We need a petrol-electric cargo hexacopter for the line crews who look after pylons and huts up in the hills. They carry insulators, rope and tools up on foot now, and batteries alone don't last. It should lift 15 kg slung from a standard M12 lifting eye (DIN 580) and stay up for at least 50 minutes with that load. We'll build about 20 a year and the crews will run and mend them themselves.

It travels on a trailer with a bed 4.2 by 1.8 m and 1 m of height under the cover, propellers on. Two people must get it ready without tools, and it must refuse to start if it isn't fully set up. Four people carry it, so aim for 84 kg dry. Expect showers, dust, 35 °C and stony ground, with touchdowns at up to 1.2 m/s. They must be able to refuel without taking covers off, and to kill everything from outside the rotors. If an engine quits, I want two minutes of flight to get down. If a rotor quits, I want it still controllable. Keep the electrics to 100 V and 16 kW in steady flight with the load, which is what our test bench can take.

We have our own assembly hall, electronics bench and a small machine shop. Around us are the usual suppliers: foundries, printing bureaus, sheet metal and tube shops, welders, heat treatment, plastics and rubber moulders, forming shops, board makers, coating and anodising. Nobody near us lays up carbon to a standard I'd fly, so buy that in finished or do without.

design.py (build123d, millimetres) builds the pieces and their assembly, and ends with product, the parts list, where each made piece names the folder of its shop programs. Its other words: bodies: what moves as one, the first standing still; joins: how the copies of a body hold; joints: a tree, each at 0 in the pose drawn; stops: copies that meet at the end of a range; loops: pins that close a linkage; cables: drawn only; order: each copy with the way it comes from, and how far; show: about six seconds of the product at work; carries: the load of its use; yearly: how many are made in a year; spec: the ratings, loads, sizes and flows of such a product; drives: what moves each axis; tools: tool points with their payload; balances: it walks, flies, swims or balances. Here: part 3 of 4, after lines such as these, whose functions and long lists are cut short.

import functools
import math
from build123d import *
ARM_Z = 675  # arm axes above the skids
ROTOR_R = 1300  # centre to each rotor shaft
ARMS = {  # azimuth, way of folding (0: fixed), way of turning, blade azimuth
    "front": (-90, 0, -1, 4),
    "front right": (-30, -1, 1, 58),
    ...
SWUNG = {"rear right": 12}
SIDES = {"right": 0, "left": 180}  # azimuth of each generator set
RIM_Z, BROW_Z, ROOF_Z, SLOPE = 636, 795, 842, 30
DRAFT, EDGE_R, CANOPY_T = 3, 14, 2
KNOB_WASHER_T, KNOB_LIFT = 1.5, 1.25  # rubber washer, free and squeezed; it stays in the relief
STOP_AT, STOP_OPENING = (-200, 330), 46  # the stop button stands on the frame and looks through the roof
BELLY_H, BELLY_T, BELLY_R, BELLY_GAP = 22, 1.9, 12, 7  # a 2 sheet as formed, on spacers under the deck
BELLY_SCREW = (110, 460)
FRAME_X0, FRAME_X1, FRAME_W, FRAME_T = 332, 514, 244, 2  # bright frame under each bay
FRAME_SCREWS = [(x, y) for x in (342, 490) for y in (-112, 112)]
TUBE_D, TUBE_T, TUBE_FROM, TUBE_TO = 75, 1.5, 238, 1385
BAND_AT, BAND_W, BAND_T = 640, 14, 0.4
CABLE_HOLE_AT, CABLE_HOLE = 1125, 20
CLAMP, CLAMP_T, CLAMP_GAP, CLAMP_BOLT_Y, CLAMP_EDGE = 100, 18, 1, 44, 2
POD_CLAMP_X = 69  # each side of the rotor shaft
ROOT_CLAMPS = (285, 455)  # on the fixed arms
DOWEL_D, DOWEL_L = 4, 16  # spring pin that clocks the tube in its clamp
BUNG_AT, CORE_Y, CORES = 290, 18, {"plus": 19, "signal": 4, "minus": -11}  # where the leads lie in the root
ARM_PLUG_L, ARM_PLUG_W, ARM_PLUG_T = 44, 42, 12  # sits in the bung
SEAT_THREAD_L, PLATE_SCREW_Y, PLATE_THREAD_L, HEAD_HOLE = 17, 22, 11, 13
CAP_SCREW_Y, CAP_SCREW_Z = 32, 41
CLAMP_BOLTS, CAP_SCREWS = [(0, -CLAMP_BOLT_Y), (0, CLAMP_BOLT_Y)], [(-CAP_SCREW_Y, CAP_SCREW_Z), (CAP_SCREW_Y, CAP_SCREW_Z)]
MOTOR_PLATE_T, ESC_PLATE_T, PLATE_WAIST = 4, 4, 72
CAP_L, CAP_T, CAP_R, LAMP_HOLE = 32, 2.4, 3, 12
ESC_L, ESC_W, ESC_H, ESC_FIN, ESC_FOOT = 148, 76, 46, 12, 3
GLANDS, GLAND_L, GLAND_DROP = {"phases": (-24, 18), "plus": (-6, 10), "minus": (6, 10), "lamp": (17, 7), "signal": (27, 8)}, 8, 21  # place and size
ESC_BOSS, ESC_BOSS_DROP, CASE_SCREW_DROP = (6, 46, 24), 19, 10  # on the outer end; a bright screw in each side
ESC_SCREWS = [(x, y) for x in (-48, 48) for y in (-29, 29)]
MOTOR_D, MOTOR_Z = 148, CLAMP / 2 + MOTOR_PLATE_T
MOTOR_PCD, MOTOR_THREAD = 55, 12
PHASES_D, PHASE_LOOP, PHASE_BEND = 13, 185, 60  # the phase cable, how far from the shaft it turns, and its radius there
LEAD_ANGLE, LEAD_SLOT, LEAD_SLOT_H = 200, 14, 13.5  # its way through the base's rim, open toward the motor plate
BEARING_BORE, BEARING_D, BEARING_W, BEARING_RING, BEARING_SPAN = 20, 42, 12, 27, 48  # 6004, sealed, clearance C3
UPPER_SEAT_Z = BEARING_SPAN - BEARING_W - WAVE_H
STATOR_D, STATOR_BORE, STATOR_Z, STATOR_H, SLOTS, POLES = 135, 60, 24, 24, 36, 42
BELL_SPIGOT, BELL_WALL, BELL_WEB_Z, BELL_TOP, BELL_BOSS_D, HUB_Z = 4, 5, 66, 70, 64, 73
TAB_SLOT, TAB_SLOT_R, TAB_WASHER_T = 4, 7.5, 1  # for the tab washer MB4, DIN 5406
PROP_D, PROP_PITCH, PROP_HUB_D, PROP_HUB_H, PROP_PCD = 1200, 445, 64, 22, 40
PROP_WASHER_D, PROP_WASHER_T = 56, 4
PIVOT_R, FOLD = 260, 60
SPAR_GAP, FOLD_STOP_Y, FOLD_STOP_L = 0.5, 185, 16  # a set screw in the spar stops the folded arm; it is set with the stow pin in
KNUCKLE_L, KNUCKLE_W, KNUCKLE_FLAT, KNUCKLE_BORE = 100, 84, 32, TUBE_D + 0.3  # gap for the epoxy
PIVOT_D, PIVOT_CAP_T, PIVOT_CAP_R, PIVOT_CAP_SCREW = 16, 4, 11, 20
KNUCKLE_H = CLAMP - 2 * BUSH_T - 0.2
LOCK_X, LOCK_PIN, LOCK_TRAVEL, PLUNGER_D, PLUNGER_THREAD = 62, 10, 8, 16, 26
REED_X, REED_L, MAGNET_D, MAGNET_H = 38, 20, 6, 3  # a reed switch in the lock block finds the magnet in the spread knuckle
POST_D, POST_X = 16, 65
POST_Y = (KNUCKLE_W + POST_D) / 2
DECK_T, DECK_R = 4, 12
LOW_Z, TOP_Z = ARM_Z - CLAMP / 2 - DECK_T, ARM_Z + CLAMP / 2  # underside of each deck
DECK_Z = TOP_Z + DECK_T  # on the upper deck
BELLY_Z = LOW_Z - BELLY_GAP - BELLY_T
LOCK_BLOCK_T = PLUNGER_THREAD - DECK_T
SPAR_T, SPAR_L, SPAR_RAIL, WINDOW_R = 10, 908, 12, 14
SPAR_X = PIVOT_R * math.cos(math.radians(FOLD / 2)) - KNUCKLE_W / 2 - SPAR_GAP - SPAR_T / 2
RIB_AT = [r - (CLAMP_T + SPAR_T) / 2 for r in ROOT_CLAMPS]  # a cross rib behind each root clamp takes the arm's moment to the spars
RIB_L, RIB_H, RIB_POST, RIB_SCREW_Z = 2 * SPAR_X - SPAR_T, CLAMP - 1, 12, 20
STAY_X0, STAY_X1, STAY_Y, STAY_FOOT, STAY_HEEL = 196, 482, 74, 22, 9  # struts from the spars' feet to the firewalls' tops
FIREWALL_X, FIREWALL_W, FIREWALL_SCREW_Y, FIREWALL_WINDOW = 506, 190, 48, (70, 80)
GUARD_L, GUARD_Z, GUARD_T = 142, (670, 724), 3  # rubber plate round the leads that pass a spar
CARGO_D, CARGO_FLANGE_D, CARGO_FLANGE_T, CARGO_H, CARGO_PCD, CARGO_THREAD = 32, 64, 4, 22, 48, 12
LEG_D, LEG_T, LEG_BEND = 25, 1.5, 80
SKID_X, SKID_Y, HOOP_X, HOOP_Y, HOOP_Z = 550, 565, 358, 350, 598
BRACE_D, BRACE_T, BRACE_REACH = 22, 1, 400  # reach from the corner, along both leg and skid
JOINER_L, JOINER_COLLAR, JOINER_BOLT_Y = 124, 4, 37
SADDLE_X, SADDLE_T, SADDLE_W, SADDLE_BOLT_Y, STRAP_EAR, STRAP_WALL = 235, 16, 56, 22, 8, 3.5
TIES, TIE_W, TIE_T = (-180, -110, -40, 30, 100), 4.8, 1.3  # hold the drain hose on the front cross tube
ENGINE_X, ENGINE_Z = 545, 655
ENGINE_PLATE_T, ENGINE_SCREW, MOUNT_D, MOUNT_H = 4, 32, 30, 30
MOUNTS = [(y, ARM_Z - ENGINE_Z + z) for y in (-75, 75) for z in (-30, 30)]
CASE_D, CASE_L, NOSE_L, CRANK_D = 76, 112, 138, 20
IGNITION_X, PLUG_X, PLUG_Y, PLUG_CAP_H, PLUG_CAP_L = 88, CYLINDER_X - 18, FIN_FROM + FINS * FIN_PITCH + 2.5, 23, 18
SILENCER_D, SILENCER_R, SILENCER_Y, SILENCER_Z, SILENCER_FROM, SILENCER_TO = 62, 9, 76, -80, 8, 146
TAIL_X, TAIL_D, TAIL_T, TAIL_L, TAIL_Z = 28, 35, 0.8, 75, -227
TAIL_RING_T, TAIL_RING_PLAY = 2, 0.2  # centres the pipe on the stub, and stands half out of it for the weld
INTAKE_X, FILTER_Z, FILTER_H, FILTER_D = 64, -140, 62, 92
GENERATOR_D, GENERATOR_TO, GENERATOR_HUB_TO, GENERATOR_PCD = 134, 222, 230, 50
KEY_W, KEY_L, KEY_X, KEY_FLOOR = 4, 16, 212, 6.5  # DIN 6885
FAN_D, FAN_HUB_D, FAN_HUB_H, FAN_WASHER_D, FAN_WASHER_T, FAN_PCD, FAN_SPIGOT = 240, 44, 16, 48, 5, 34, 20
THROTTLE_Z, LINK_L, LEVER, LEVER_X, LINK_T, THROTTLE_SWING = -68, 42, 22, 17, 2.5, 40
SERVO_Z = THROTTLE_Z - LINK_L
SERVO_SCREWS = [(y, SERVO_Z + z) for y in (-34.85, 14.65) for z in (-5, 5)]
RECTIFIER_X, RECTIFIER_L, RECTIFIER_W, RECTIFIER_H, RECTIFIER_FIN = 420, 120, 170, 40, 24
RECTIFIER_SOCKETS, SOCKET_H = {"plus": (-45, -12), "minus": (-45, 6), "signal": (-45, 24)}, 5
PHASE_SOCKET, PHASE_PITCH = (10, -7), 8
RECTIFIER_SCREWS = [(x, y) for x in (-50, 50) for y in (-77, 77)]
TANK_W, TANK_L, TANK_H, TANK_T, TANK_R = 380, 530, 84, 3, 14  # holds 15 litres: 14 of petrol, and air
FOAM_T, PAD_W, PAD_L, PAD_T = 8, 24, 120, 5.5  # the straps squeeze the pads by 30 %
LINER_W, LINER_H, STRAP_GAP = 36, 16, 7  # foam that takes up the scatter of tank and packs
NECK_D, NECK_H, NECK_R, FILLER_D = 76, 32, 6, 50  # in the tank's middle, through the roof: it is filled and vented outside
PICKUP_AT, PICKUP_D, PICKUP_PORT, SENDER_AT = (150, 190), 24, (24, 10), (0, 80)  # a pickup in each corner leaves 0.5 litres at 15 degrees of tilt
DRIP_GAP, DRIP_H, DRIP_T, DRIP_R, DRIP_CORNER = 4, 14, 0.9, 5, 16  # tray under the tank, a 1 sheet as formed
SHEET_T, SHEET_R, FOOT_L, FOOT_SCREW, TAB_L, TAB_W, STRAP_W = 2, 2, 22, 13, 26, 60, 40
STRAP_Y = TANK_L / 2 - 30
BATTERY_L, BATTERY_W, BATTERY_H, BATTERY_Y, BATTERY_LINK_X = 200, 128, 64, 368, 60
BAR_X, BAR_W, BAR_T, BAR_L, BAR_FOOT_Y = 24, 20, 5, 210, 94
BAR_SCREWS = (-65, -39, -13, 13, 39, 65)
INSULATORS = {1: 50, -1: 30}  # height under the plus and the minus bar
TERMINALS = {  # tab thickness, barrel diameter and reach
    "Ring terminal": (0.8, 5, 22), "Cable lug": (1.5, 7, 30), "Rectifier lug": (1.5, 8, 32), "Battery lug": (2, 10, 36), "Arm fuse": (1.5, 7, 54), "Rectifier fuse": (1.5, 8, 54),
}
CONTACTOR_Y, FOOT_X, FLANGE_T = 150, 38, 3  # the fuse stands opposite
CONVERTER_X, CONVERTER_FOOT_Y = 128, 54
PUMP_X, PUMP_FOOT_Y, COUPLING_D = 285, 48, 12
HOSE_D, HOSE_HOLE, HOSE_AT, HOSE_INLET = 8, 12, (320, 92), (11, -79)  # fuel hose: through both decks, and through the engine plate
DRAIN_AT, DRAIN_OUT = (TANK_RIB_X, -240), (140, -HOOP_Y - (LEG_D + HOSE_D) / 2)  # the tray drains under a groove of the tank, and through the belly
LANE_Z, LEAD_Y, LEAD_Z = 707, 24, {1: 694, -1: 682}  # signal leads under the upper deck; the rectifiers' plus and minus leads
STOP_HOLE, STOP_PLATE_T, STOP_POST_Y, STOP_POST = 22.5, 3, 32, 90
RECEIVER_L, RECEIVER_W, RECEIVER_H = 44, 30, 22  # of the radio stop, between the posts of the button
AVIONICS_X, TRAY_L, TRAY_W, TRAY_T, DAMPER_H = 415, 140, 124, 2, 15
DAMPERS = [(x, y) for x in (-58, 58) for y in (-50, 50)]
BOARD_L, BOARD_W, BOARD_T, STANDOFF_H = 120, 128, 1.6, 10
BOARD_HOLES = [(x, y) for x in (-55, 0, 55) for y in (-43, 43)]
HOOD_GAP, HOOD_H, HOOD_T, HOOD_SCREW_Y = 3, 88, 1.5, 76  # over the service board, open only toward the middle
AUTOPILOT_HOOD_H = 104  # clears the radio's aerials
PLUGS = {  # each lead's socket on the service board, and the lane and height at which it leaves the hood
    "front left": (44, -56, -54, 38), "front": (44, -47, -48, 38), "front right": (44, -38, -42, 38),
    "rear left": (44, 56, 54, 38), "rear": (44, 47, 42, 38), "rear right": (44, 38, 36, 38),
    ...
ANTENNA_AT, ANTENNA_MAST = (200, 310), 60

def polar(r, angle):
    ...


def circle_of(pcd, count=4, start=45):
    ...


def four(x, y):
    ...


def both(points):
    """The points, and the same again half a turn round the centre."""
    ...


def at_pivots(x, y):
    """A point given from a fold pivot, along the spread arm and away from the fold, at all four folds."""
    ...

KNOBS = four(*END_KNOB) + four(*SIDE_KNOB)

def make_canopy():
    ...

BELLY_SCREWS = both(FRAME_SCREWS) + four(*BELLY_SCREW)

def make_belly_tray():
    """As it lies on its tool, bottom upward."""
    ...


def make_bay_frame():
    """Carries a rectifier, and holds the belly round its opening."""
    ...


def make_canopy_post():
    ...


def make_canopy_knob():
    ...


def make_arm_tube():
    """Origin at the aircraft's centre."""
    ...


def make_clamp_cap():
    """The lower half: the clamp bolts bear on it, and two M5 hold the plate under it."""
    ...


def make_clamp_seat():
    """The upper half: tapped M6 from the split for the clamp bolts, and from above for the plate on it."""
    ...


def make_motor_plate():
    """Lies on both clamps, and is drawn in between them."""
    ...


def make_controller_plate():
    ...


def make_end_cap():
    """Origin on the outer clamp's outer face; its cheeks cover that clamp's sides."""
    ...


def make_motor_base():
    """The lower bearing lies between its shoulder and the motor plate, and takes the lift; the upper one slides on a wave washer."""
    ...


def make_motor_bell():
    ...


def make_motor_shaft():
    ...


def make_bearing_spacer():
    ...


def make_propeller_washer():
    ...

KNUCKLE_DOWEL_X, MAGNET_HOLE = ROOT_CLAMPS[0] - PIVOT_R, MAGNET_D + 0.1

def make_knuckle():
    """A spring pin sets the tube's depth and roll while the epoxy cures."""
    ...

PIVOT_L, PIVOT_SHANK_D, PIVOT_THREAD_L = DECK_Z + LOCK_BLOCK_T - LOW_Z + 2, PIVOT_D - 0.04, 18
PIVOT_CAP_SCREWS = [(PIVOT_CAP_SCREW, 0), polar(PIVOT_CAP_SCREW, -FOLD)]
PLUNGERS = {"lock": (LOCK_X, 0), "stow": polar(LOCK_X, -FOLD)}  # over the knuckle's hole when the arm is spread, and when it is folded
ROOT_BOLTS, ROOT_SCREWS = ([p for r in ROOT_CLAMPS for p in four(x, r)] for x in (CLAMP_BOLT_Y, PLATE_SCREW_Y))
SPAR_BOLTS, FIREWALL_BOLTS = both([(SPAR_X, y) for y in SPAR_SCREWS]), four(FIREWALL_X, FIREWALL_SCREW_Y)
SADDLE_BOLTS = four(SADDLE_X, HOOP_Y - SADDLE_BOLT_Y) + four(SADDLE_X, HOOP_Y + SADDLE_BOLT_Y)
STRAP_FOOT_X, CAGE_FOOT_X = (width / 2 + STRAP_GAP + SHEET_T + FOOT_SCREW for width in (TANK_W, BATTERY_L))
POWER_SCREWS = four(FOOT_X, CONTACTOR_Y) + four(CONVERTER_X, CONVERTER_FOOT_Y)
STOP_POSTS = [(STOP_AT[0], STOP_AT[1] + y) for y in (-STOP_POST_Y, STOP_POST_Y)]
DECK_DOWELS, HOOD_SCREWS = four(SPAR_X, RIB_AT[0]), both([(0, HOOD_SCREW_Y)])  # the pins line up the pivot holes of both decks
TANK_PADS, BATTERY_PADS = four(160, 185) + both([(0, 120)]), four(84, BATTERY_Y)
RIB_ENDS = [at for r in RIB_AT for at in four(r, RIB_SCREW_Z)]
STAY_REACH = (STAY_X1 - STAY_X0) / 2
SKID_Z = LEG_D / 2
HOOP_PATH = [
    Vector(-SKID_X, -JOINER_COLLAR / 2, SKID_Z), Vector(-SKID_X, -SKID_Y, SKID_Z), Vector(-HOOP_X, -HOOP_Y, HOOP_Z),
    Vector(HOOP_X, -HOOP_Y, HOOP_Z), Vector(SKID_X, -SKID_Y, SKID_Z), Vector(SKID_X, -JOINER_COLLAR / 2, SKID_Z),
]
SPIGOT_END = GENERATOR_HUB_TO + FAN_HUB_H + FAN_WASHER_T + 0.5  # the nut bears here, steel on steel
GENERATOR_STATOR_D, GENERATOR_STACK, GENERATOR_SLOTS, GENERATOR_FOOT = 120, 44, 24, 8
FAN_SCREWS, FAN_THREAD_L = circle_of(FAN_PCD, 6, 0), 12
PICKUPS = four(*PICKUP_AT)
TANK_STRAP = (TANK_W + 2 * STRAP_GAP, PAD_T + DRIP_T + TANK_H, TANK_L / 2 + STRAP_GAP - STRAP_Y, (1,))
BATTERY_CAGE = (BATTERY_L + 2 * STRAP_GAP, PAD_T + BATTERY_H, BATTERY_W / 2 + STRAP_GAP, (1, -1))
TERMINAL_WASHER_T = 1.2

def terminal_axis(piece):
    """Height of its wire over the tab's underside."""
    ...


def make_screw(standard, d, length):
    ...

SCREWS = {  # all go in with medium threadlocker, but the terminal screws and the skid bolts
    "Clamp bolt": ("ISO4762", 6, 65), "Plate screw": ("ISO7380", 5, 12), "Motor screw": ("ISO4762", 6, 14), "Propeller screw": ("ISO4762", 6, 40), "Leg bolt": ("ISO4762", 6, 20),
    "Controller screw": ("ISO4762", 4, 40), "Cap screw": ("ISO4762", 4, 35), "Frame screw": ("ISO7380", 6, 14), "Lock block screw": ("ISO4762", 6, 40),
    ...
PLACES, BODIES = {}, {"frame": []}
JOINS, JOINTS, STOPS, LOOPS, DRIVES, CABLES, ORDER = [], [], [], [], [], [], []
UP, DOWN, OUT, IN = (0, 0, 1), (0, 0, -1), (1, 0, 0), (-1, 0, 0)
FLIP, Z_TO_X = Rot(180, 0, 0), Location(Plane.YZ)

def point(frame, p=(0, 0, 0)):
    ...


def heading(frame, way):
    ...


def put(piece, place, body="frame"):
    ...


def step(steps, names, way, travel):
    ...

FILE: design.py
def fit(steps, piece, places, body="frame", way=UP, travel=None):
    """Puts copies on in one step; they come from way, in their own axes."""
    names = [put(piece, place, body) for place in places]
    step(steps, names, heading(places[0], way), travel or (SCREWS[piece][2] + 4 if piece in SCREWS else 30))
    return names


def group(name):
    ORDER.append({"group": name, "steps": []})
    return ORDER[-1]["steps"]


def level(points, z, frame=Pos(), turn=Pos()):
    return [frame * Pos(x, y, z) * turn for x, y in points]


def root_frame(arm):
    """Of the arm when it is spread."""
    return Pos(Z=ARM_Z) * Rot(Z=ARMS[arm][0])


def swing(arm):
    return ARMS[arm][1] * SWUNG.get(arm, 0)


def arm_frame(arm):
    return root_frame(arm) * Pos(X=PIVOT_R) * Rot(Z=swing(arm)) * Pos(X=-PIVOT_R)


def in_line(arm):
    """The turn that lays a propeller along its arm."""
    azimuth, _, hand, blade = ARMS[arm]
    return hand * ((azimuth + swing(arm) - blade + 90) % 180 - 90)


def pod_frame(arm):
    return arm_frame(arm) * Pos(X=ROTOR_R)


def rotor_frame(arm):
    return pod_frame(arm) * Pos(Z=MOTOR_Z) * Rot(Z=ARMS[arm][3] - ARMS[arm][0] - swing(arm))


def arm_body(arm):
    return f"{arm} arm" if ARMS[arm][1] else "frame"


def engine_frame(side):
    return Rot(Z=SIDES[side]) * Pos(ENGINE_X, 0, ENGINE_Z)


def build_motor(arm):
    body, rotor, fixed, turning = arm_body(arm), f"{arm} rotor", pod_frame(arm) * Pos(Z=MOTOR_Z), rotor_frame(arm)
    steps = group(f"{arm} bell")
    (shaft,) = fit(steps, "Motor shaft", [turning], rotor)
    (bell,) = fit(steps, "Motor bell", [turning], rotor)
    (ring,) = fit(steps, "Magnet ring", [turning], rotor, DOWN, 80)
    steps = group(f"{arm} motor")
    (base,) = fit(steps, "Motor base", [fixed], body)
    for z, way in ((0, DOWN), (BEARING_SPAN - BEARING_W, UP)):
        if z:
            fit(steps, "Bearing spacer", [turning * Pos(Z=BEARING_W)], rotor, travel=45)
            fit(steps, "Wave washer", [fixed * Pos(Z=UPPER_SEAT_Z)], body)
        outer, inner = put("Bearing outer ring", fixed * Pos(Z=z), body), put("Bearing inner ring", turning * Pos(Z=z), rotor)
        step(steps, [outer, inner], way, 30)
        JOINS.extend([[inner, shaft, "press"]] + [[outer, base, "glue"]] * (not z))
    stack, coils = (put(piece, fixed * Pos(Z=STATOR_Z), body) for piece in ("Stator stack", "Stator windings"))
    step(steps, [stack, coils], UP, 60)
    step(steps, [f"@{arm} bell"], UP, 80)
    fit(steps, "Tab washer", [turning * FLIP], rotor)
    fit(steps, "Shaft nut", [turning * FLIP * Pos(Z=TAB_WASHER_T)], rotor)
    fit(steps, "Motor plate", [fixed * Pos(Z=-MOTOR_PLATE_T)], body, DOWN)
    fit(steps, "Motor screw", level(circle_of(MOTOR_PCD), -MOTOR_PLATE_T, fixed, FLIP), body)
    JOINS.extend([[stack, base, "glue"], [ring, bell, "glue"], [bell, shaft, "press"]])
    JOINTS.append({"name": rotor, "type": "hinge", "on": body, "moves": rotor, "at": point(fixed), "axis": [0, 0, ARMS[arm][2]]})
    DRIVES.append({"joint": rotor, "by": [stack, ring], "rated": 14, "peak": 21, "speed": 3000 * 6, "brake": False})


def clamp_pair(steps, places, tube, body):
    """Both halves of two clamps; the outer one's pin clocks the tube. At 4 N m the bolts grip without denting it."""
    lower = fit(steps, "Clamp cap", [place * FLIP for place in places], body, travel=45)
    upper = fit(steps, "Clamp seat", places, body, travel=45)
    (dowel,) = fit(steps, "Spring pin", [places[1] * Pos(Z=CLAMP / 2 - DOWEL_L)], body)
    fit(steps, "Clamp bolt", [bolt for place in places for bolt in level(CLAMP_BOLTS, -CLAMP / 2, place, FLIP)], body)
    JOINS.extend([[dowel, upper[1], "press"], *[[half, tube, "clamp"] for half in lower + upper]])  # the pin grips by its own spring


def build_arm(arm):
    """Returns its knuckle, if it folds."""
    body, frame, pod = arm_body(arm), arm_frame(arm), pod_frame(arm)
    plugged, steps = group(f"{arm} bung"), group(f"{arm} boom")
    (tube,) = fit(steps, "Arm tube", [frame], body)
    (band,) = fit(steps, "Red band", [frame * Pos(X=BAND_AT)], body, IN, BAND_AT)
    (grommet,) = fit(steps, "Grommet", [frame * Pos(X=CABLE_HOLE_AT)], body, DOWN)
    root, inset = frame * Pos(X=BUNG_AT) * Z_TO_X * (Rot(Y=180) * Pos(Z=-FOAM_T) if ARMS[arm][1] < 0 else Pos()), BUNG_AT - TUBE_FROM + ARM_PLUG_L
    (bung,) = fit(plugged, "Bung", [root], body)
    JOINS.append([*fit(plugged, "Arm plug", [root * Pos(CORE_Y, CORES["signal"], FOAM_T / 2)], body), bung, "press"])
    step(steps, [f"@{arm} bung"], heading(frame, IN), inset)
    JOINS.extend([[grommet, tube, "snap"], [bung, tube, "press"], [band, tube, "crimp"]])  # the band is shrunk on with heat
    knuckle = None
    if ARMS[arm][1]:
        pivot = frame * Pos(X=PIVOT_R)
        (knuckle,) = fit(steps, "Knuckle", [pivot], body, IN, KNUCKLE_L + 10)
        (dowel,) = fit(steps, "Spring pin", [pivot * Pos(KNUCKLE_DOWEL_X, 0, KNUCKLE_H / 2 - DOWEL_L)], body)
        (magnet,) = fit(steps, "Magnet", [pivot * Pos(REED_X, 0, KNUCKLE_H / 2 - MAGNET_H)], body)
        JOINS.extend([[knuckle, tube, "glue"], [dowel, knuckle, "press"], [magnet, knuckle, "glue"]])
        for turn in (Pos(), FLIP):
            JOINS.append([*fit(steps, "Pivot bush", [pivot * turn * Pos(Z=KNUCKLE_H / 2)], body), knuckle, "press"])  # wrapped bushes are sold oversize for an H7 seat
    else:
        ribs = [frame * Pos(X=r) * Z_TO_X for r in RIB_AT]
        for rib in ribs[::-1]:
            fit(steps, "Cross rib", [rib], way=DOWN, travel=RIB_AT[1] - TUBE_FROM + 10)
        clamp_pair(steps, [frame * Pos(X=r) for r in ROOT_CLAMPS], tube, body)
        fit(steps, "Rib screw", [screw for rib in ribs for screw in level(four(CAP_SCREW_Y, CAP_SCREW_Z), -SPAR_T / 2, rib, FLIP)])
    clamp_pair(steps, [pod * Pos(X=x) for x in (-POD_CLAMP_X, POD_CLAMP_X)], tube, body)
    step(steps, [f"@{arm} motor"], UP, 30)
    under = -CLAMP / 2 - ESC_PLATE_T
    fit(steps, "Controller plate", [pod * Pos(Z=under)], body, DOWN)
    fit(steps, "Motor screw", level(four(POD_CLAMP_X, CLAMP_BOLT_Y), MOTOR_Z, pod), body)
    fit(steps, "Plate screw", level(four(POD_CLAMP_X, PLATE_SCREW_Y), under, pod, FLIP), body)
    fit(steps, "Motor controller", [pod * Pos(Z=under)], body, DOWN)
    fit(steps, "Controller screw", level(ESC_SCREWS, under - 36, pod, FLIP), body)
    for turn in (0, 180):
        fit(steps, "Case screw", [pod * Rot(Z=turn) * Pos(0, -ESC_W / 2, under - CASE_SCREW_DROP) * Rot(X=90)], body)
    tip = pod * Pos(X=POD_CLAMP_X + CLAMP_T / 2)
    (cap,) = fit(steps, "End cap", [tip], body, OUT)
    fit(steps, "Cap screw", level(four(CAP_SCREW_Y, CAP_SCREW_Z), CAP_L - 7, tip * Z_TO_X), body)
    JOINS.append([*fit(steps, "Navigation lamp", [tip * Z_TO_X * Pos(Z=CAP_L)], body), cap, "glue"])
    return knuckle


def build_hoop(name, frame):
    steps = group(name)
    (hoop,) = fit(steps, "Hoop", [frame])
    for skid, corner, leg in (HOOP_PATH[:3], HOOP_PATH[:2:-1]):
        foot, head = (corner + (p - corner).normalized() * BRACE_REACH for p in (skid, leg))
        middle = (foot + head) / 2
        place = frame * Location(Plane(middle, x_dir=head - foot, z_dir=corner - middle))
        JOINS.append([*fit(steps, "Brace", [place], way=DOWN), hoop, "weld"])  # TIG, all round
    return hoop


def build_gear():
    hoops = [build_hoop("front hoop", Pos()), build_hoop("rear hoop", Rot(Z=180))]
    steps = group("landing gear")
    steps.append({"put": ["@front hoop"]})
    fit(steps, "Skid joiner", [Pos(x, 0, SKID_Z) * Rot(X=-90) for x in (-SKID_X, SKID_X)], travel=JOINER_L)
    step(steps, ["@rear hoop"], (0, 1, 0), JOINER_L)
    for turn in (0, 180):
        skid = Rot(Z=turn) * Pos(SKID_X, 0, SKID_Z) * Z_TO_X
        fit(steps, "Skid bolt", level(both([(JOINER_BOLT_Y, 0)]), LEG_D / 2, skid))
        fit(steps, "Lock nut M5", level(both([(JOINER_BOLT_Y, 0)]), -LEG_D / 2, skid, FLIP))
    return hoops


def build_exhaust(name, piece, frame, side):
    """The silencer comes bare, and is welded off the engine. The weldment is then painted with silicone exhaust paint for 650 C."""
    steps, mouth = group(name), frame * Pos(TAIL_X, side * SILENCER_Y, TAIL_Z)
    (silencer,) = fit(steps, piece, [frame])
    (ring,) = fit(steps, "Tail pipe ring", [mouth * Pos(Z=TAIL_L - TAIL_RING_T / 2)], way=DOWN)
    (pipe,) = fit(steps, "Tail pipe", [mouth], way=DOWN)
    JOINS.extend([[ring, silencer, "weld"], [pipe, ring, "weld"]])  # TIG in a jig, all round, 308L, purged with argon
    return f"@{name}"

def build_generator_set(side):
    frame, crank, horn, link, throttle = engine_frame(side), f"{side} crankshaft", f"{side} servo", f"{side} link", f"{side} throttle"
    face, axis = frame * Z_TO_X, heading(frame, OUT)
    steps = group(f"{side} cradle")
    (plate,) = fit(steps, "Engine plate", [face * Pos(Z=-ENGINE_PLATE_T)])
    JOINS.append([*fit(steps, "Hose grommet", level([HOSE_INLET], -ENGINE_PLATE_T, face)), plate, "snap"])
    fit(steps, "Engine mount", level(MOUNTS, -ENGINE_PLATE_T - MOUNT_H, face), way=DOWN)
    fit(steps, "Outer mount screw", level(MOUNTS, 0, face))
    servo = [put("Servo case", frame * Pos(Z=SERVO_Z)), put("Servo horn", frame * Pos(Z=SERVO_Z), horn)]
    step(steps, servo, axis, 40)
    fit(steps, "Small screw", level(SERVO_SCREWS, 2.5, face))
    exhausts = [build_exhaust(f"{side} exhaust {which}", f"Silencer {which}", frame, s) for which, s in (("one", 1), ("two", -1))]
    steps = group(f"{side} generator set")
    engine = [put("Crankcase", frame), put("Crankshaft", frame, crank), put("Throttle", frame * Pos(Z=THROTTLE_Z), throttle)]
    engine += [put("Ignition", frame * Pos(IGNITION_X, 0, CASE_D / 2))]
    engine += [put(piece, frame * Pos(INTAKE_X, 0, FILTER_Z)) for piece in ("Air filter", "Filter cage")]
    for s in (1, -1):
        engine.append(put("Plug cap", frame * Pos(PLUG_X, s * PLUG_Y, 0) * Rot(X=-90 * s)))
    steps.append({"put": engine})
    for exhaust in exhausts:
        step(steps, [exhaust], DOWN, 30)  # on its port, with the engine's own gasket and flange screws
    step(steps, [f"@{side} cradle"], heading(frame, IN), 30)
    fit(steps, "Engine screw", level(four(ENGINE_SCREW, ENGINE_SCREW), -ENGINE_PLATE_T, face, FLIP))
    fit(steps, "Firewall", [Rot(Z=SIDES[side]) * Pos(FIREWALL_X, 0, ARM_Z) * Z_TO_X], way=DOWN)
    fit(steps, "Inner mount screw", level(MOUNTS, FIREWALL_X - SPAR_T / 2 - ENGINE_X, face, FLIP))
    fit(steps, "Throttle link", [face * Pos(-LEVER, THROTTLE_Z - LINK_L / 2, LEVER_X + 0.25) * Rot(Z=90)], link, travel=8)
    for z, body in ((SERVO_Z, horn), (THROTTLE_Z, throttle)):
        fit(steps, "Link pin", [face * Pos(-LEVER, z, LEVER_X)], body, travel=10)
    (stator,) = fit(steps, "Generator stator", [face * Pos(Z=NOSE_L)], travel=140)
    fit(steps, "Stator screw", level(circle_of(GENERATOR_PCD), NOSE_L + GENERATOR_FOOT, face))
    fit(steps, "Key", [frame * Pos(KEY_X, 0, KEY_FLOOR)], crank, travel=10)
    (bell,) = fit(steps, "Generator bell", [frame], crank, OUT, 140)
    fit(steps, "Cooling fan", [face * Pos(Z=GENERATOR_HUB_TO + FAN_HUB_H / 2)], crank, travel=45)
    fit(steps, "Fan washer", [face * Pos(Z=GENERATOR_HUB_TO + FAN_HUB_H)], crank)
    fit(steps, "Fan screw", level(FAN_SCREWS, GENERATOR_HUB_TO + FAN_HUB_H + FAN_WASHER_T, face), crank)
    fit(steps, "Crank washer", [face * Pos(Z=SPIGOT_END)], crank)
    fit(steps, "Fan nut", [face * Pos(Z=SPIGOT_END + 2)], crank)
    hinge = lambda name, on, y, z, **more: {"name": name, "type": "hinge", "on": on, "moves": name, "at": point(frame, (LEVER_X, y, z)), "axis": axis, **more}
    JOINTS.extend([hinge(crank, "frame", 0, 0), hinge(horn, "frame", 0, SERVO_Z, range=[-THROTTLE_SWING, THROTTLE_SWING])])
    JOINTS.extend([hinge(link, horn, -LEVER, SERVO_Z), hinge(throttle, "frame", 0, THROTTLE_Z)])
    LOOPS.append({"between": [link, throttle], "at": point(frame, (LEVER_X, -LEVER, THROTTLE_Z)), "axis": axis})
    DRIVES.append({"joint": crank, "by": [stator, bell], "rated": 15, "peak": 22, "speed": 7000 * 6, "brake": False})  # as starter; in flight the pistons drive it
    DRIVES.append({"joint": horn, "by": servo, "rated": 0.7, "peak": 2, "speed": 375, "brake": False})


FLOOR_Z = LOW_Z + DECK_T  # on the lower deck
LUGS = {  # side and place along both bars
    "front": (1, -65), "front right": (1, -39), "front left": (-1, -39), "right converter": (1, -13), "left converter": (-1, -13),
    "right rectifier": (1, 13), "left rectifier": (-1, 13), "rear right": (1, 39), "rear left": (-1, 39), "rear": (-1, 65), "battery": (1, 65),
}


def loads_on(pole):
    """The right converter takes its plus from the fuse, so that there is 12 V to close the contactor."""
    return [load for load in LUGS if (pole, load) != (1, "right converter")]


def terminal(pole, load):
    """The piece that ends a load's lead on the plus (1) or minus (-1) bar."""
    plus, minus = {"converter": ("Ring terminal",) * 2, "battery": ("Battery lug",) * 2, "rectifier": ("Rectifier fuse", "Rectifier lug")}.get(load.split()[-1], ("Arm fuse", "Cable lug"))
    return plus if pole > 0 else minus


def stack_top(pole, y, sides=(1, -1)):
    """Of the terminals on one screw."""
    tabs = [TERMINALS[terminal(pole, load)][0] for load in loads_on(pole) if LUGS[load] in [(side, y) for side in sides]]
    return FLOOR_Z + INSULATORS[pole] + BAR_T + sum(tabs)


def lug_frame(pole, load):
    """Of two terminals on one screw, the left one lies on top."""
    side, y = LUGS[load]
    return Pos(pole * BAR_X, y, stack_top(pole, y, (1,) if side < 0 else ())) * Rot(Z=90 - 90 * side)


def pin_deck(spars, z, turn):
    """Drives the spring pins through a deck's outer face, at z, into the spars."""
    pins = fit(ORDER, "Spring pin", level(DECK_DOWELS, z, turn=turn * Pos(Z=-DOWEL_L)))
    JOINS.extend([pin, spars[x < 0], "press"] for pin, (x, _) in zip(pins, DECK_DOWELS))


def build_centre():
    """The lower deck with all that stands between the decks. Returns the leg saddles, and each fold's two stops."""
    (lower,) = fit(ORDER, "Lower deck", [Pos(Z=LOW_Z)])
    JOINS.extend([grommet, lower, "snap"] for grommet in fit(ORDER, "Hose grommet", level(both([HOSE_AT]), LOW_Z)))
    saddles = fit(ORDER, "Leg saddle", level(four(SADDLE_X, HOOP_Y), HOOP_Z), way=DOWN)
    fit(ORDER, "Frame screw", level(SADDLE_BOLTS, FLOOR_Z))
    fit(ORDER, "Cargo socket", [Pos(Z=FLOOR_Z)])
    fit(ORDER, "Unit screw", level(circle_of(CARGO_PCD, 4, 0), FLOOR_Z + CARGO_FLANGE_T))
    fit(ORDER, "Contactor", [Pos(0, CONTACTOR_Y, FLOOR_Z)])
    fit(ORDER, "Main fuse", [Pos(0, -CONTACTOR_Y, FLOOR_Z)])
    fit(ORDER, "Converter", level(both([(CONVERTER_X, 0)]), FLOOR_Z, turn=Rot(Z=90)))
    fit(ORDER, "Unit screw", level(POWER_SCREWS, FLOOR_Z + FLANGE_T))
    for pole, insulator in ((-1, "Short insulator"), (1, "Tall insulator")):
        feet, z = [(pole * BAR_X, y) for y in (-BAR_FOOT_Y, BAR_FOOT_Y)], FLOOR_Z + INSULATORS[pole]
        fit(ORDER, insulator, level(feet, FLOOR_Z))
        fit(ORDER, "Frame screw", level(feet, LOW_Z, turn=FLIP))
        fit(ORDER, "Bus bar", [Pos(pole * BAR_X, 0, z)])
        fit(ORDER, "Frame screw", level(feet, z + BAR_T))
        for side in (1, -1):
            step(ORDER, [put(terminal(pole, load), lug_frame(pole, load)) for load in loads_on(pole) if LUGS[load][0] == side], UP, 30)
        stacks = [Pos(pole * BAR_X, y, stack_top(pole, y)) for y in BAR_SCREWS]
        fit(ORDER, "Terminal washer", stacks)
        fit(ORDER, "Terminal screw", [stack * Pos(Z=TERMINAL_WASHER_T) for stack in stacks])
    spars = fit(ORDER, "Spar", level(both([(SPAR_X, 0)]), ARM_Z, turn=Z_TO_X), way=(0, 1, 0))
    pin_deck(spars, LOW_Z, FLIP)
    screws = []
    for x, y in four(SPAR_X, FOLD_STOP_Y):
        inward = Pos(x, y, ARM_Z) * Rot(Y=math.copysign(90, -x))
        screws += fit(ORDER, "Fold stop", [inward * Pos(Z=FOLD_STOP_L - SPAR_T / 2 - SPAR_GAP)])
        fit(ORDER, "Fold stop nut", [inward * Pos(Z=SPAR_T / 2)])
    posts = fit(ORDER, "Stop post", level(at_pivots(POST_X, POST_Y), FLOOR_Z))
    guards = fit(ORDER, "Cable guard", [Pos(x, 0, ARM_Z) * Z_TO_X for x in (RIB_L / 2 - GUARD_T, -RIB_L / 2)], way=(0, 1, 0), travel=60)
    JOINS.extend([guard, spar, "glue"] for guard, spar in zip(guards, spars))
    fit(ORDER, "Engine stay", [Rot(Z=turn) * Pos(STAY_X0 + STAY_REACH, y, ARM_Z) * Rot(X=90) for turn in SIDES.values() for y in (-STAY_Y, STAY_Y)], way=(0, 1, 0))
    fit(ORDER, "Frame screw", level(SPAR_BOLTS + at_pivots(POST_X, POST_Y) + four(STAY_X0, STAY_Y), LOW_Z, turn=FLIP))
    for arm in ("front", "rear"):
        step(ORDER, [f"@{arm} boom"], UP, 120)
    fit(ORDER, "Plate screw", level(ROOT_SCREWS, LOW_Z, turn=FLIP))
    for turn in SIDES.values():
        fit(ORDER, "Spar screw", level(RIB_ENDS, SPAR_X + SPAR_T / 2, Pos(Z=ARM_Z) * Rot(Z=turn) * Z_TO_X))
    steps = group("top deck")
    (upper,) = fit(steps, "Upper deck", [Pos(Z=TOP_Z)])
    JOINS.extend([grommet, upper, "snap"] for grommet in fit(steps, "Hose grommet", level(both([HOSE_AT]), TOP_Z)))
    fit(steps, "Stop spacer", level(STOP_POSTS, DECK_Z))
    fit(steps, "Canopy post", level(KNOBS, DECK_Z))
    fit(steps, "Antenna mast", level(both([ANTENNA_AT]), DECK_Z))
    fit(steps, "Frame screw", level(KNOBS + both([ANTENNA_AT]) + STOP_POSTS, TOP_Z, turn=FLIP))
    step(ORDER, ["@top deck"], UP, 30)
    pin_deck(spars, DECK_Z, Pos())
    fit(ORDER, "Frame screw", level(SPAR_BOLTS + ROOT_BOLTS + four(STAY_X1, STAY_Y), DECK_Z))
    return saddles, dict(zip(("rear right", "rear left", "front left", "front right"), zip(posts, screws)))


def fold_frame(arm):
    """On the pivot, at the top of the lock block."""
    return Rot(Z=ARMS[arm][0]) * Pos(PIVOT_R, 0, DECK_Z + LOCK_BLOCK_T)


def lock_lift(arm):
    return round(ARM_Z + KNUCKLE_H / 2 - TOP_Z + LOCK_TRAVEL, 2) * (arm in SWUNG)


def hang_folding_arm(arm, knuckle, post, screw):
    """The lock pin climbs the knuckle's ramp and snaps in by itself as the arm is spread; the stow pin rests drawn until the arm is folded."""
    way, pivot = ARMS[arm][1], fold_frame(arm)
    fold, partner, spread = f"{arm} fold", arm.split()[0], -SWUNG.get(arm, 0)
    handed, up = (FLIP, DOWN) if way > 0 else (Pos(), UP)
    step(ORDER, [f"@{arm} boom"], heading(arm_frame(arm), OUT), 160)
    fit(ORDER, "Lock block", [pivot * Pos(Z=-LOCK_BLOCK_T / 2) * handed], way=up)
    steps = group(f"{arm} pivot")
    fit(steps, "Pivot pin", [pivot * Pos(Z=-PIVOT_L)])
    fit(steps, "Pivot cap", [pivot * Pos(Z=PIVOT_CAP_T / 2) * handed], way=up)
    fit(steps, "Pivot screw", [pivot * Pos(Z=PIVOT_CAP_T)])
    step(ORDER, [f"@{arm} pivot"], UP, PIVOT_L + 5)
    fit(ORDER, "Lock block screw", [pivot * Pos(POST_X, -way * POST_Y)])
    fit(ORDER, "Pivot cap screw", [pivot * Pos(x, -way * y, PIVOT_CAP_T) for x, y in PIVOT_CAP_SCREWS])
    fit(ORDER, "Reed switch", [pivot * Pos(X=REED_X)])
    freed = {f"{arm} rotor": in_line(arm), f"{partner} rotor": in_line(partner), f"{arm} lock": round(LOCK_TRAVEL - lock_lift(arm), 2)}
    pins = {}
    for role, piece, drawn, first in (("lock", "Plunger", lock_lift(arm), {fold: spread} if spread else {}), ("stow", "Stow plunger", LOCK_TRAVEL, {**freed, fold: spread + FOLD})):
        name, (x, y) = f"{arm} {role}", PLUNGERS[role]
        seat = pivot * Pos(x, -way * y)
        plunger = [put(f"{piece} body", seat), put(f"{piece} pin", seat * Pos(Z=drawn), name)]
        step(ORDER, plunger, UP, 40)
        JOINTS.append({"name": name, "type": "slide", "on": "frame", "moves": name, "at": point(seat), "axis": [0, 0, 1], "range": [-drawn, round(LOCK_TRAVEL - drawn, 2)],
                       "holds_by": plunger, **({"after": first} if first else {})})
        pins[role] = plunger[1]
    JOINTS.append({"name": fold, "type": "hinge", "on": "frame", "moves": arm_body(arm), "at": point(root_frame(arm), (PIVOT_R, 0, 0)), "axis": [0, 0, way],
                   "range": [spread, spread + FOLD], "after": freed, "holds_by": [pins["lock"], knuckle]})  # folded, the stow pin holds it
    STOPS.extend([{"joint": fold, "at": spread, "between": [knuckle, post]}, {"joint": fold, "at": spread + FOLD, "between": [knuckle, screw]}])


def build_underside(hoops, saddles):
    steps = group("belly")
    (belly,) = fit(steps, "Belly tray", [Pos(Z=BELLY_Z + BELLY_H) * FLIP])
    JOINS.extend([spacer, belly, "glue"] for spacer in fit(steps, "Belly spacer", level(BELLY_SCREWS, BELLY_Z + BELLY_T)))
    step(ORDER, ["@belly"], DOWN, 60)
    fit(ORDER, "Belly screw", level(four(*BELLY_SCREW), BELLY_Z, turn=FLIP))
    for side in SIDES:
        step(ORDER, [f"@{side} generator set"], heading(engine_frame(side), OUT), 80)
    fit(ORDER, "Frame screw", level(FIREWALL_BOLTS, LOW_Z, turn=FLIP))
    fit(ORDER, "Frame screw", level(FIREWALL_BOLTS, DECK_Z))
    for side, azimuth in SIDES.items():
        frame, steps = Rot(Z=azimuth), group(f"{side} bay")
        fit(steps, "Bay frame", [frame * Pos(Z=BELLY_Z - FRAME_T)])
        fit(steps, "Rectifier", [frame * Pos(RECTIFIER_X, 0, BELLY_Z)])
        fit(steps, "Rectifier screw", level(RECTIFIER_SCREWS, BELLY_Z - FRAME_T, frame * Pos(X=RECTIFIER_X), FLIP))
        step(ORDER, [f"@{side} bay"], DOWN, 160)
        fit(ORDER, "Bay screw", level(FRAME_SCREWS, BELLY_Z - FRAME_T, frame, FLIP))
    seats = four(SADDLE_X, HOOP_Y)
    step(ORDER, ["@landing gear"], DOWN, 60)
    caps = fit(ORDER, "Leg cap", level(seats, HOOP_Z, turn=FLIP))
    fit(ORDER, "Leg bolt", level(SADDLE_BOLTS, HOOP_Z - CLAMP_GAP / 2 - STRAP_EAR, turn=FLIP))
    JOINS.extend([half, hoops[y > 0], "clamp"] for (_, y), *halves in zip(seats, saddles, caps) for half in halves)
    ties = [put("Cable tie", Pos(x, -HOOP_Y, HOOP_Z) * Z_TO_X) for x in TIES]
    ORDER.append({"put": ties, "in_place": "tied"})
    JOINS.extend([tie, hoops[0], "tie"] for tie in ties)


TANK_TOP = DECK_Z + PAD_T + DRIP_T + TANK_H
TRAY_Z, BOARD_Z, STOP_Z = DECK_Z + DAMPER_H, DECK_Z + STANDOFF_H, DECK_Z + STOP_POST + STOP_PLATE_T


def strap_down(name, piece, place, width, height, reach, tabs):
    """A strap with a liner inside each leg and tab."""
    steps = group(name)
    (strap,) = fit(steps, piece, [place])
    for turn, distance in [(0, width / 2), (180, width / 2), *[(90 * side, reach) for side in tabs]]:
        wall = place * Rot(Z=turn + 180) * Pos(-distance, 0, height - TAB_L + LINER_H / 2) * Z_TO_X
        JOINS.append([*fit(steps, "Liner", [wall], travel=10), strap, "glue"])
    step(ORDER, [f"@{name}"], UP, 130)


def pickup_frame(corner):
    """Its couplings look along the line, which runs from the right pump round the front to the left one."""
    return Pos(*PICKUPS[corner], TANK_TOP) * Rot(Z=(90, 0, 180, 270)[corner])


def build_topside():
    pads = fit(ORDER, "Pad", [Pos(x, y, DECK_Z) * Rot(Z=0 if x else 90) for x, y in TANK_PADS + BATTERY_PADS])
    JOINS.extend([pad, "Upper deck-1", "glue"] for pad in pads)
    steps = group("drip tray")
    (drip,) = fit(steps, "Drip tray", [Pos(Z=DECK_Z + PAD_T + DRIP_H) * FLIP])
    JOINS.append([*fit(steps, "Drain grommet", [Pos(*DRAIN_AT, DECK_Z + PAD_T)]), drip, "snap"])
    step(ORDER, ["@drip tray"], UP, 130)
    JOINS.extend([drip, pad, "glue"] for pad in pads[:len(TANK_PADS)])
    (tank,) = fit(ORDER, "Fuel tank", [Pos(Z=TANK_TOP - TANK_H / 2)], travel=130)
    fittings = fit(ORDER, "Fuel pickup", [pickup_frame(corner) for corner in range(4)], travel=TANK_H)
    fittings += fit(ORDER, "Level sender", [Pos(*SENDER_AT, TANK_TOP)], travel=TANK_H) + fit(ORDER, "Filler cap", [Pos(Z=TANK_TOP + NECK_H)])
    JOINS.extend([fitting, tank, "snap"] for fitting in fittings)  # each is spread by its own screw
    for end, turn in (("front", 180), ("rear", 0)):
        strap_down(f"{end} strap", "Tank strap", Rot(Z=turn) * Pos(0, STRAP_Y, DECK_Z), *TANK_STRAP)
        pack = Rot(Z=180 - turn) * Pos(0, -BATTERY_Y, DECK_Z)
        fit(ORDER, "Battery", [pack * Pos(Z=PAD_T)], travel=130)
        strap_down(f"{end} cage", "Battery cage", pack, *BATTERY_CAGE)
    fit(ORDER, "Short screw", level(four(STRAP_FOOT_X, STRAP_Y) + four(CAGE_FOOT_X, BATTERY_Y), DECK_Z + SHEET_T))
    fit(ORDER, "Fuel pump", level(both([(PUMP_X, 0)]), DECK_Z, turn=Rot(Z=90)))
    fit(ORDER, "Unit screw", level(four(PUMP_X, PUMP_FOOT_Y), DECK_Z + FLANGE_T))
    fit(ORDER, "Damper", level(DAMPERS, DECK_Z, Pos(X=AVIONICS_X)))
    (tray,) = fit(ORDER, "Avionics tray", [Pos(AVIONICS_X, 0, TRAY_Z)])
    fit(ORDER, "Short screw", level(DAMPERS, TRAY_Z + TRAY_T, Pos(X=AVIONICS_X)))
    for piece, y in (("Autopilot", -32), ("Radio", 32)):
        JOINS.append([*fit(ORDER, piece, [Pos(AVIONICS_X, y, TRAY_Z + TRAY_T)]), tray, "glue"])  # on foam tape
    fit(ORDER, "Board standoff", level(BOARD_HOLES, DECK_Z, Pos(X=-AVIONICS_X)))
    fit(ORDER, "Service board", [Pos(-AVIONICS_X, 0, BOARD_Z)])
    fit(ORDER, "Small screw", level(BOARD_HOLES, BOARD_Z + BOARD_T, Pos(X=-AVIONICS_X)))
    fit(ORDER, "Board hood", [Pos(-AVIONICS_X, 0, DECK_Z)], travel=HOOD_H)
    fit(ORDER, "Unit screw", level(HOOD_SCREWS, DECK_Z + FLANGE_T, Pos(X=-AVIONICS_X)))
    fit(ORDER, "Autopilot hood", [Pos(AVIONICS_X, 0, DECK_Z) * Rot(Z=180)], travel=AUTOPILOT_HOOD_H)
    fit(ORDER, "Unit screw", level(HOOD_SCREWS, DECK_Z + FLANGE_T, Pos(X=AVIONICS_X)))
    JOINS.append([*fit(ORDER, "Stop receiver", [Pos(*STOP_AT, DECK_Z)], travel=STOP_POST), "Upper deck-1", "glue"])  # on foam tape
    fit(ORDER, "Antenna", level(both([ANTENNA_AT]), DECK_Z + ANTENNA_MAST))
    steps, panel = group("stop button"), Pos(*STOP_AT, STOP_Z)
    fit(steps, "Stop plate", [panel * Pos(Z=-STOP_PLATE_T)])
    step(steps, [put("Stop button body", panel), put("Stop button head", panel)], UP, 30)
    fit(steps, "Stop button nut", [panel * Pos(Z=-STOP_PLATE_T)], way=DOWN)
    fit(steps, "Stop button contacts", [panel], way=DOWN)
    step(ORDER, ["@stop button"], UP, 60)
    fit(ORDER, "Frame screw", level(STOP_POSTS, STOP_Z))
    steps = group("canopy")
    (canopy,) = fit(steps, "Canopy", [Pos(Z=RIM_Z)])
    JOINS.append([*fit(steps, "Neck grommet", [Pos(Z=ROOF_Z - CANOPY_T)]), canopy, "snap"])
    step(ORDER, ["@canopy"], UP, 240)
    for k, at in enumerate(KNOBS, 1):
        steps = group(f"knob {k}")
        (knob,) = fit(steps, "Canopy knob", [Pos(*at, ROOF_Z + KNOB_LIFT)])
        JOINS.append([*fit(steps, "Knob washer", [Pos(*at, ROOF_Z)], way=DOWN), knob, "snap"])
        step(ORDER, [f"@knob {k}"], UP, 30)
    for arm, (_, _, hand, _) in ARMS.items():
        hub, rotor = rotor_frame(arm) * Pos(Z=HUB_Z), f"{arm} rotor"
        fit(ORDER, "Propeller CCW" if hand > 0 else "Propeller CW", [hub * Pos(Z=PROP_HUB_H / 2)], rotor)
        fit(ORDER, "Propeller washer", [hub * Pos(Z=PROP_HUB_H)], rotor)
        fit(ORDER, "Propeller screw", level(circle_of(PROP_PCD), PROP_HUB_H + PROP_WASHER_T, hub), rotor)


KNUCKLES = {}
for arm in ARMS:
    build_motor(arm)
    KNUCKLES[arm] = build_arm(arm)
for side in SIDES:
    build_generator_set(side)
HOOPS = build_gear()
SADDLES, FOLDS = build_centre()
for arm, stops in FOLDS.items():
    hang_folding_arm(arm, KNUCKLES[arm], *stops)
build_underside(HOOPS, SADDLES)
build_topside()


# ======== Electrics
# 100 V bus, 165 A in hover at full load. Two generators of 10 kW (82 A a phase, three leads of 16 mm2) feed the bus bars through their rectifiers
#   (100 A at most, 16 mm2, fused 125 A at the bar). Each motor controller takes 27 A in hover and 75 A for seconds (10 mm2, fused 80 A at the bar,
#   a plug in the arm's root), and drives its motor either way by Hall sensors (37 A, 77 A at peak; 3 x 10 mm2 and the sensors' thin leads in one sleeve); it also feeds that arm's lamp.
# Two 12S packs in series buffer the bus through the 200 A fuse and the 250 A contactor (25 mm2). Each balances its cells and reports its current,
#   cell voltages and temperature on CAN; by that the rectifiers hold the charge to 24 A (2C) and 4.15 V a cell.
# 12 V, two channels that share no rail, 5 A of 10 each. The right converter is fed from the fuse, ahead of the contactor; the left one from the bars.
#   Each feeds, through its own contacts of the stop button and the stop receiver, and a fuse for each branch on the service board: its engine's
#   throttle servo (2.5 A at stall), ignition and fuel pump, its own 5 V regulator and the contactor's coil. The receiver is fed ahead of its contacts.
#   One short or open lead so stops one engine at most; the other engine, the packs and the autopilot go on.
# 5 V, 2 x 2 A: either regulator alone carries autopilot, radio and satellite receivers (1.6 A); the level sender has a fuse of its own.
# Signals: the autopilot's cable goes to the service board, which has a latching socket for each motor controller, rectifier, pack, ignition and servo.
# Arming: the autopilot closes the contactor on the pilot's command, through eight reed switches in series: each arm spread, each lock pin down.
#   The contactor then holds by its auxiliary contact, so that neither a switch nor the autopilot can drop it in flight.
# Stopping: the hand-held radio stop cuts both 12 V channels whole from outside the rotors: the engines die, the packs leave the bus, the rotors stop,
#   and the avionics go off. The button does the same, and also switches the receiver off: it is the master switch, for use with the rotors at rest.

BEND = 3.4  # radius of a cable's bends, in diameters
RED, DARK, GREY = "red rubber", "black rubber", "grey rubber"
GLAND_X, GLAND_Z = -ESC_L / 2 - GLAND_L, -CLAMP / 2 - ESC_PLATE_T - GLAND_DROP


def via(*corners, frame=Pos(), body="frame"):
    return [(body, Vector(point(frame, corner))) for corner in corners]


def cable(d, finish, corners, radius=None):
    """Straight from corner to corner, and bent round at each."""
    ways = [(b - a).normalized() for (_, a), (_, b) in zip(corners, corners[1:])]
    stations = [(*corners[0], ways[0])]
    for (body, corner), before, after in zip(corners[1:], ways, ways[1:]):
        back = max((radius or BEND * d) * math.tan(math.radians(before.get_angle(after) / 2)), d)
        stations += [(body, corner - before * back, before), (body, corner + after * back, after)]
    stations.append((*corners[-1], ways[-1]))
    CABLES.append({"d": d, "finish": finish, "through": [[body, [round(v, 2) for v in at], [round(v, 3) for v in way]] for body, at, way in stations]})


def from_lug(pole, load, run=24):
    piece = terminal(pole, load)
    reach, z = TERMINALS[piece][2], terminal_axis(piece)
    return via((reach, 0, z), (reach + run, 0, z), frame=lug_frame(pole, load))


def from_board(lead, x=-340):
    """Up from its socket, and out of the hood to x."""
    at_x, at_y, lane, loft = PLUGS[lead]
    return via((at_x - AVIONICS_X, at_y, BOARD_Z + BOARD_T), (at_x - AVIONICS_X, at_y, DECK_Z + loft), (x, lane, DECK_Z + loft))


def down_lane(lead, x=-319):
    """From the service board down through the deck's window."""
    return from_board(lead, x) + via((x, PLUGS[lead][2], LANE_Z))


def wire_arm(arm):
    azimuth, way, _, _ = ARMS[arm]
    frame, pod, body, lane = arm_frame(arm), pod_frame(arm), arm_body(arm), PLUGS[arm][2]
    on_arm, plug = functools.partial(via, frame=frame, body=body), BUNG_AT + FOAM_T / 2

    def gland(core):
        return via((GLAND_X - 40, GLANDS[core][0], GLAND_Z), (GLAND_X, GLANDS[core][0], GLAND_Z), frame=pod, body=body)

    def to_plug(core):
        """In at the root, and past the pivot pin on the side of the fold."""
        side, z = CORE_Y * (way or 1), CORES[core]
        root = via((135, -16 * way, z), frame=root_frame(arm)) + on_arm((PIVOT_R - 25, side, z)) if way else on_arm((TUBE_FROM - 14, side, z))
        return root + on_arm((plug - ARM_PLUG_L / 2, side, z))

    for core, d, x, y, low in (("plus", 6, 1, -4.8, -10), ("minus", 6, -4.2, -0.8, -16), ("signal", 4, -0.5, 4.6, -14)):  # on through the tube, and out through the grommet at x, y
        root = on_arm(*[(plug + ARM_PLUG_L / 2 + run, CORE_Y * (way or 1), CORES[core]) for run in (0, 20)])
        cable(d, DARK, root + on_arm((CABLE_HOLE_AT - 70, y, low), (CABLE_HOLE_AT + x, y, low), (CABLE_HOLE_AT + x, y, GLAND_Z)) + gland(core))
    for pole, core in ((1, "plus"), (-1, "minus")):
        x, z = (102 if pole > 0 else 80) if arm == "front" else -80, CORES[core]
        start = from_lug(pole, arm, 12) if way else from_lug(pole, arm)[:1] + via((x, LUGS[arm][1], ARM_Z + z), (x, math.copysign(176, -x), ARM_Z + z))
        cable(6, DARK, start + to_plug(core))
    turn = {"left": [(-84, lane, LANE_Z), (-84, lane, ARM_Z + 4)], "right": [(40, lane, LANE_Z)]}.get(arm.split()[-1], [(0, lane, LANE_Z), (0, math.copysign(180, lane), LANE_Z)])
    cable(4, DARK, down_lane(arm) + via(*turn) + to_plug("signal"))
    lamp = ROTOR_R + POD_CLAMP_X + CLAMP_T / 2 + CAP_L - 14
    cable(3, DARK, gland("lamp")[::-1] + on_arm((CABLE_HOLE_AT + 4, 3, GLAND_Z), (CABLE_HOLE_AT + 4, 3, -14), (CABLE_HOLE_AT + 80, 0, 0), (lamp, 0, 0)))
    (x, y), z = polar(PHASE_LOOP, LEAD_ANGLE), MOTOR_Z + LEAD_SLOT_H / 2
    loop = [(GLAND_X, GLANDS["phases"][0], GLAND_Z), (x, y + 14, GLAND_Z), (x, y, z), (*polar(57, LEAD_ANGLE), z)]
    cable(PHASES_D, DARK, via(*loop, frame=pod, body=body), PHASE_BEND)


def wire_generator_set(side):
    frame, engine, way = Rot(Z=SIDES[side]), engine_frame(side), 1 if side == "right" else -1
    on_side, on_engine = functools.partial(via, frame=frame), functools.partial(via, frame=engine)
    lane = lambda lead: down_lane(f"{side} {lead}", -319 if way > 0 else -335)

    def socket(x, y, z):
        return on_side((RECTIFIER_X + x, y, z), (RECTIFIER_X + x, y, BELLY_Z + RECTIFIER_H + SOCKET_H))

    for pole, core, finish, y in ((1, "plus", RED, -24), (-1, "minus", DARK, -6)):
        z, load = LEAD_Z[pole], f"{side} converter"
        cable(7, finish, from_lug(pole, f"{side} rectifier") + via((way * 140, LEAD_Y, z), (way * 230, LEAD_Y, z)) + socket(*RECTIFIER_SOCKETS[core], z))
        start = from_lug(pole, load)[:1] if load in loads_on(pole) else via((26, -CONTACTOR_Y, FLOOR_Z + 31))
        x, inlet = way * (76 + 12 * pole), FLOOR_Z + 11
        cable(3, finish, start + via((x, start[0][1].Y, start[0][1].Z), (x, y, inlet), (way * (CONVERTER_X - 28), y, inlet)))
    cable(4, GREY, down_lane(f"{side} converter") + via((way * CONVERTER_X, way * 30, LANE_Z), (way * CONVERTER_X, way * 30, FLOOR_Z + 30)))
    cable(4, GREY, lane("rectifier") + socket(*RECTIFIER_SOCKETS["signal"], LANE_Z))
    for k, angle in ((1, 116), (0, 126), (-1, 136)):  # the three phases: side by side over the engine's flange, and clear of the crankcase to the stator
        y, (out, z) = PHASE_SOCKET[1] + k * PHASE_PITCH, polar(52, angle)
        cable(7, DARK, socket(PHASE_SOCKET[0], y, ENGINE_Z + 49)[::-1] + on_engine((8, y, 49), (50, y - 24, 47), (116, y - 24, 47), (136, out, z), (NOSE_L + GENERATOR_FOOT + 4, out, z)))
    cable(4, DARK, lane("ignition") + on_side((400, 18, LANE_Z), (450, 11, LANE_Z)) + on_engine((20, 11, 47), (IGNITION_X - 31, 11, 47)))
    for y in (1, -1):
        out, clear = y * (PLUG_Y + PLUG_CAP_H), PLUG_X - PLUG_CAP_L - 22
        cable(6, DARK, on_engine((PLUG_X - PLUG_CAP_L, out, 0), (clear, out, 0), (clear, out, 74), (IGNITION_X, 9 * y, 74), (IGNITION_X, 9 * y, CASE_D / 2 + 14)))
    cable(3, DARK, lane("servo") + on_side((400, -20, LANE_Z), (485, -26, LANE_Z), (485, -26, ENGINE_Z + SERVO_Z)) + on_engine((-26.7, -26, SERVO_Z)))
    pump = on_side((PUMP_X, -60, DECK_Z + 24), (PUMP_X, -36, DECK_Z + 24))
    over = DECK_Z + PLUGS["left pump"][3]
    route = lane("pump") + on_side((319, -24, LANE_Z), (319, -24, DECK_Z + 24), (319, -60, DECK_Z + 24)) if way > 0 else from_board("left pump", -335) + on_side((308, 0, over), (308, -60, over), (308, -60, DECK_Z + 24))
    cable(3, GREY, route + pump)
    # Fuel hose, 5 bore, from the tank's line to the pump and on under the bay to the carburettor; hoses stand among the cables
    port, (y, z), outlet, top = DECK_Z + 54, HOSE_INLET, PICKUP_AT[0] + PICKUP_PORT[0], TANK_TOP + PICKUP_PORT[1]
    cable(HOSE_D, DARK, via((way * outlet, PICKUP_AT[1], top), (way * (outlet + 28), PICKUP_AT[1], top), (way * (outlet + 28), 70, top)) + on_side((PUMP_X, -22, top), (PUMP_X, -22, port)))
    cable(HOSE_D, DARK, on_side((PUMP_X, 22, port), (PUMP_X, 22, port + 30), (*HOSE_AT, port + 30), (*HOSE_AT, ENGINE_Z + z)) + on_engine((-55, y, z), (INTAKE_X - 32, y, z)))
    cable(HOSE_D, DARK, via(*[(way * PICKUP_AT[0], end * (PICKUP_AT[1] - PICKUP_PORT[0]), top) for end in (1, -1)]))


def wire_locks():
    """A chain of two-core leads from the board through both reed switches of every fold."""
    on_fold = lambda arm, *corners: via(*[(x, ARMS[arm][1] * y, z) for x, y, z in corners], frame=fold_frame(arm))
    plunger = lambda arm: on_fold(arm, (LOCK_X + 13, 8, 4), (LOCK_X + 13, 22, 4))
    reed = lambda arm: on_fold(arm, (REED_X, -4.5, 9), (REED_X, -30, 9))
    z, across = DECK_Z + LOCK_BLOCK_T + 14, TANK_L / 2 + 13
    for arm in FOLDS:
        cable(3, GREY, on_fold(arm, (REED_X, 0, 14), (REED_X, 0, 28), (REED_X + 8, -30, 28), (LOCK_X + 13, -30, 4), (LOCK_X + 13, -8, 4)))
    for end, y in (("front", -across), ("rear", across)):
        cable(3, GREY, plunger(f"{end} left") + via((-262, y, z), (262, y, z)) + plunger(f"{end} right")[::-1])
    cable(3, GREY, from_board("locks") + via((-300, -70, z)) + reed("front left")[::-1])
    cable(3, GREY, reed("front right") + via((245, -60, z), (245, 60, z)) + reed("rear right")[::-1])

def wire_centre():
    z, over = DECK_Z + PAD_T + 44, TOP_Z - 9
    pack = lambda end, y, x, low: via((-108, y, z), (x, y, z), (x, y, low), frame=Rot(Z=90 - 90 * end))
    inner, outer = 49 - BATTERY_Y, 35 - BATTERY_Y
    cable(8, RED, pack(1, inner, -138, 704) + via((-138, -240, 704), (-20, -CONTACTOR_Y, 704), (-20, -CONTACTOR_Y, FLOOR_Z + 38)))
    cable(8, RED, via((20, -CONTACTOR_Y, FLOOR_Z + 38), (20, -CONTACTOR_Y, over), (-14, CONTACTOR_Y, over), (-14, CONTACTOR_Y, FLOOR_Z + 46)))
    cable(8, RED, from_lug(1, "battery", 28) + via((88, 130, 700), (14, CONTACTOR_Y, 700), (14, CONTACTOR_Y, FLOOR_Z + 46)))
    cable(8, DARK, from_lug(-1, "battery", 68) + pack(-1, inner, -138, 664)[::-1])
    cable(8, DARK, pack(1, outer, -150, 694) + via((-150, -240, 694), (-150, -175, over), (-150, 190, over), (90, 190, over), (150, 240, 694)) + pack(-1, outer, -150, 694)[::-1])
    coil = FLOOR_Z + 26
    cable(3, GREY, down_lane("contactor") + via((-56, PLUGS["contactor"][2], LANE_Z), (-56, CONTACTOR_Y, LANE_Z), (-56, CONTACTOR_Y, coil), (-33, CONTACTOR_Y, coil)))
    x, y = STOP_AT
    for side, shift in zip(SIDES, (5, -5)):
        for lead, face, z in (("stop", x - 19, STOP_Z - 37), ("receiver", x - RECEIVER_W / 2, DECK_Z + RECEIVER_H / 2)):
            turn = x - 110 - shift - 22 * (lead == "receiver")
            cable(4, GREY, from_board(f"{side} {lead}", turn - 8) + via((turn, y + shift, z), (face, y + shift, z)))
    z, socket_y = DECK_Z + PAD_T + 44, BATTERY_Y - BATTERY_W / 2 - 3
    for end, way in (("front", -1), ("rear", 1)):
        y = way * (socket_y - 14)
        cable(3, GREY, from_board(f"{end} pack", -308) + via((-304, y, z), (-BATTERY_LINK_X, y, z), (-BATTERY_LINK_X, way * socket_y, z)))
    z = TANK_TOP + 3
    cable(3, GREY, from_board("level", -262) + via((-222, SENDER_AT[1], z), (SENDER_AT[0] - PICKUP_D / 2 - 6, SENDER_AT[1], z)))
    cable(HOSE_D, DARK, via(*[(end * (PICKUP_AT[0] - PICKUP_PORT[0]), -PICKUP_AT[1], TANK_TOP + PICKUP_PORT[1]) for end in (1, -1)]))
    low, end = FLOOR_Z + 35, TIES[0] - 35  # the drip tray's drain goes overboard, and along the front cross tube
    cable(HOSE_D, "#c9c6bd plastic", via((*DRAIN_AT, DECK_Z + PAD_T + DRIP_T), (*DRAIN_AT, low), (DRAIN_AT[0], -300, low), (*DRAIN_OUT, low), (*DRAIN_OUT, HOOP_Z), (end, DRAIN_OUT[1], HOOP_Z)))
    tray, z = TRAY_Z + TRAY_T, DECK_Z + ANTENNA_MAST + 5
    socket = lambda x, y, z: via((AVIONICS_X + x, y, z), (AVIONICS_X + x, y, tray + 12))
    cable(5, GREY, down_lane("autopilot") + via((333, -36, LANE_Z), (333, -36, 780)) + socket(-38, -23, 780))
    cable(3, GREY, socket(-27, -41, 780)[::-1] + via((AVIONICS_X - 12, 32, 780), (AVIONICS_X - 12, 32, tray + 20)))
    x, y = ANTENNA_AT
    cable(3, GREY, socket(-27, -23, z)[::-1] + via((333, -23, z), (333, 177, z), (x + 21, y - 21, z)))  # out at the hood's open side
    cable(3, GREY, socket(-38, -41, z)[::-1] + via((333, -41, z), (333, -140, z), (250, 25 - y, z), (16 - x, 25 - y, z)))


for arm in ARMS:
    wire_arm(arm)
for side in SIDES:
    wire_generator_set(side)
wire_locks()
wire_centre()


def copies(piece, shape=None):
    shape = shape or make_screw(*SCREWS[piece])
    return [place * shape for place in PLACES[piece]]


if __name__ == "__main__":
    assembly = Compound(children=[
        *copies("Canopy", make_canopy()),  # Canopy
        *copies("Belly tray", make_belly_tray()),  # Belly tray
        *copies("Bay frame", make_bay_frame()),  # Bay frame
        *copies("Canopy post", make_canopy_post()),  # Canopy post
        *copies("Canopy knob", make_canopy_knob()),  # Canopy knob
        *copies("Arm tube", make_arm_tube()),  # Arm tube
        *copies("Clamp cap", make_clamp_cap()),  # Clamp cap
        *copies("Clamp seat", make_clamp_seat()),  # Clamp seat
        *copies("Motor plate", make_motor_plate()),  # Motor plate
        *copies("Controller plate", make_controller_plate()),  # Controller plate
        *copies("End cap", make_end_cap()),  # End cap
        *copies("Motor base", make_motor_base()),  # Motor base
        *copies("Motor bell", make_motor_bell()),  # Motor bell
        *copies("Motor shaft", make_motor_shaft()),  # Motor shaft
        *copies("Bearing spacer", make_bearing_spacer()),  # Bearing spacer
        *copies("Propeller washer", make_propeller_washer()),  # Propeller washer
        *copies("Knuckle", make_knuckle()),  # Knuckle
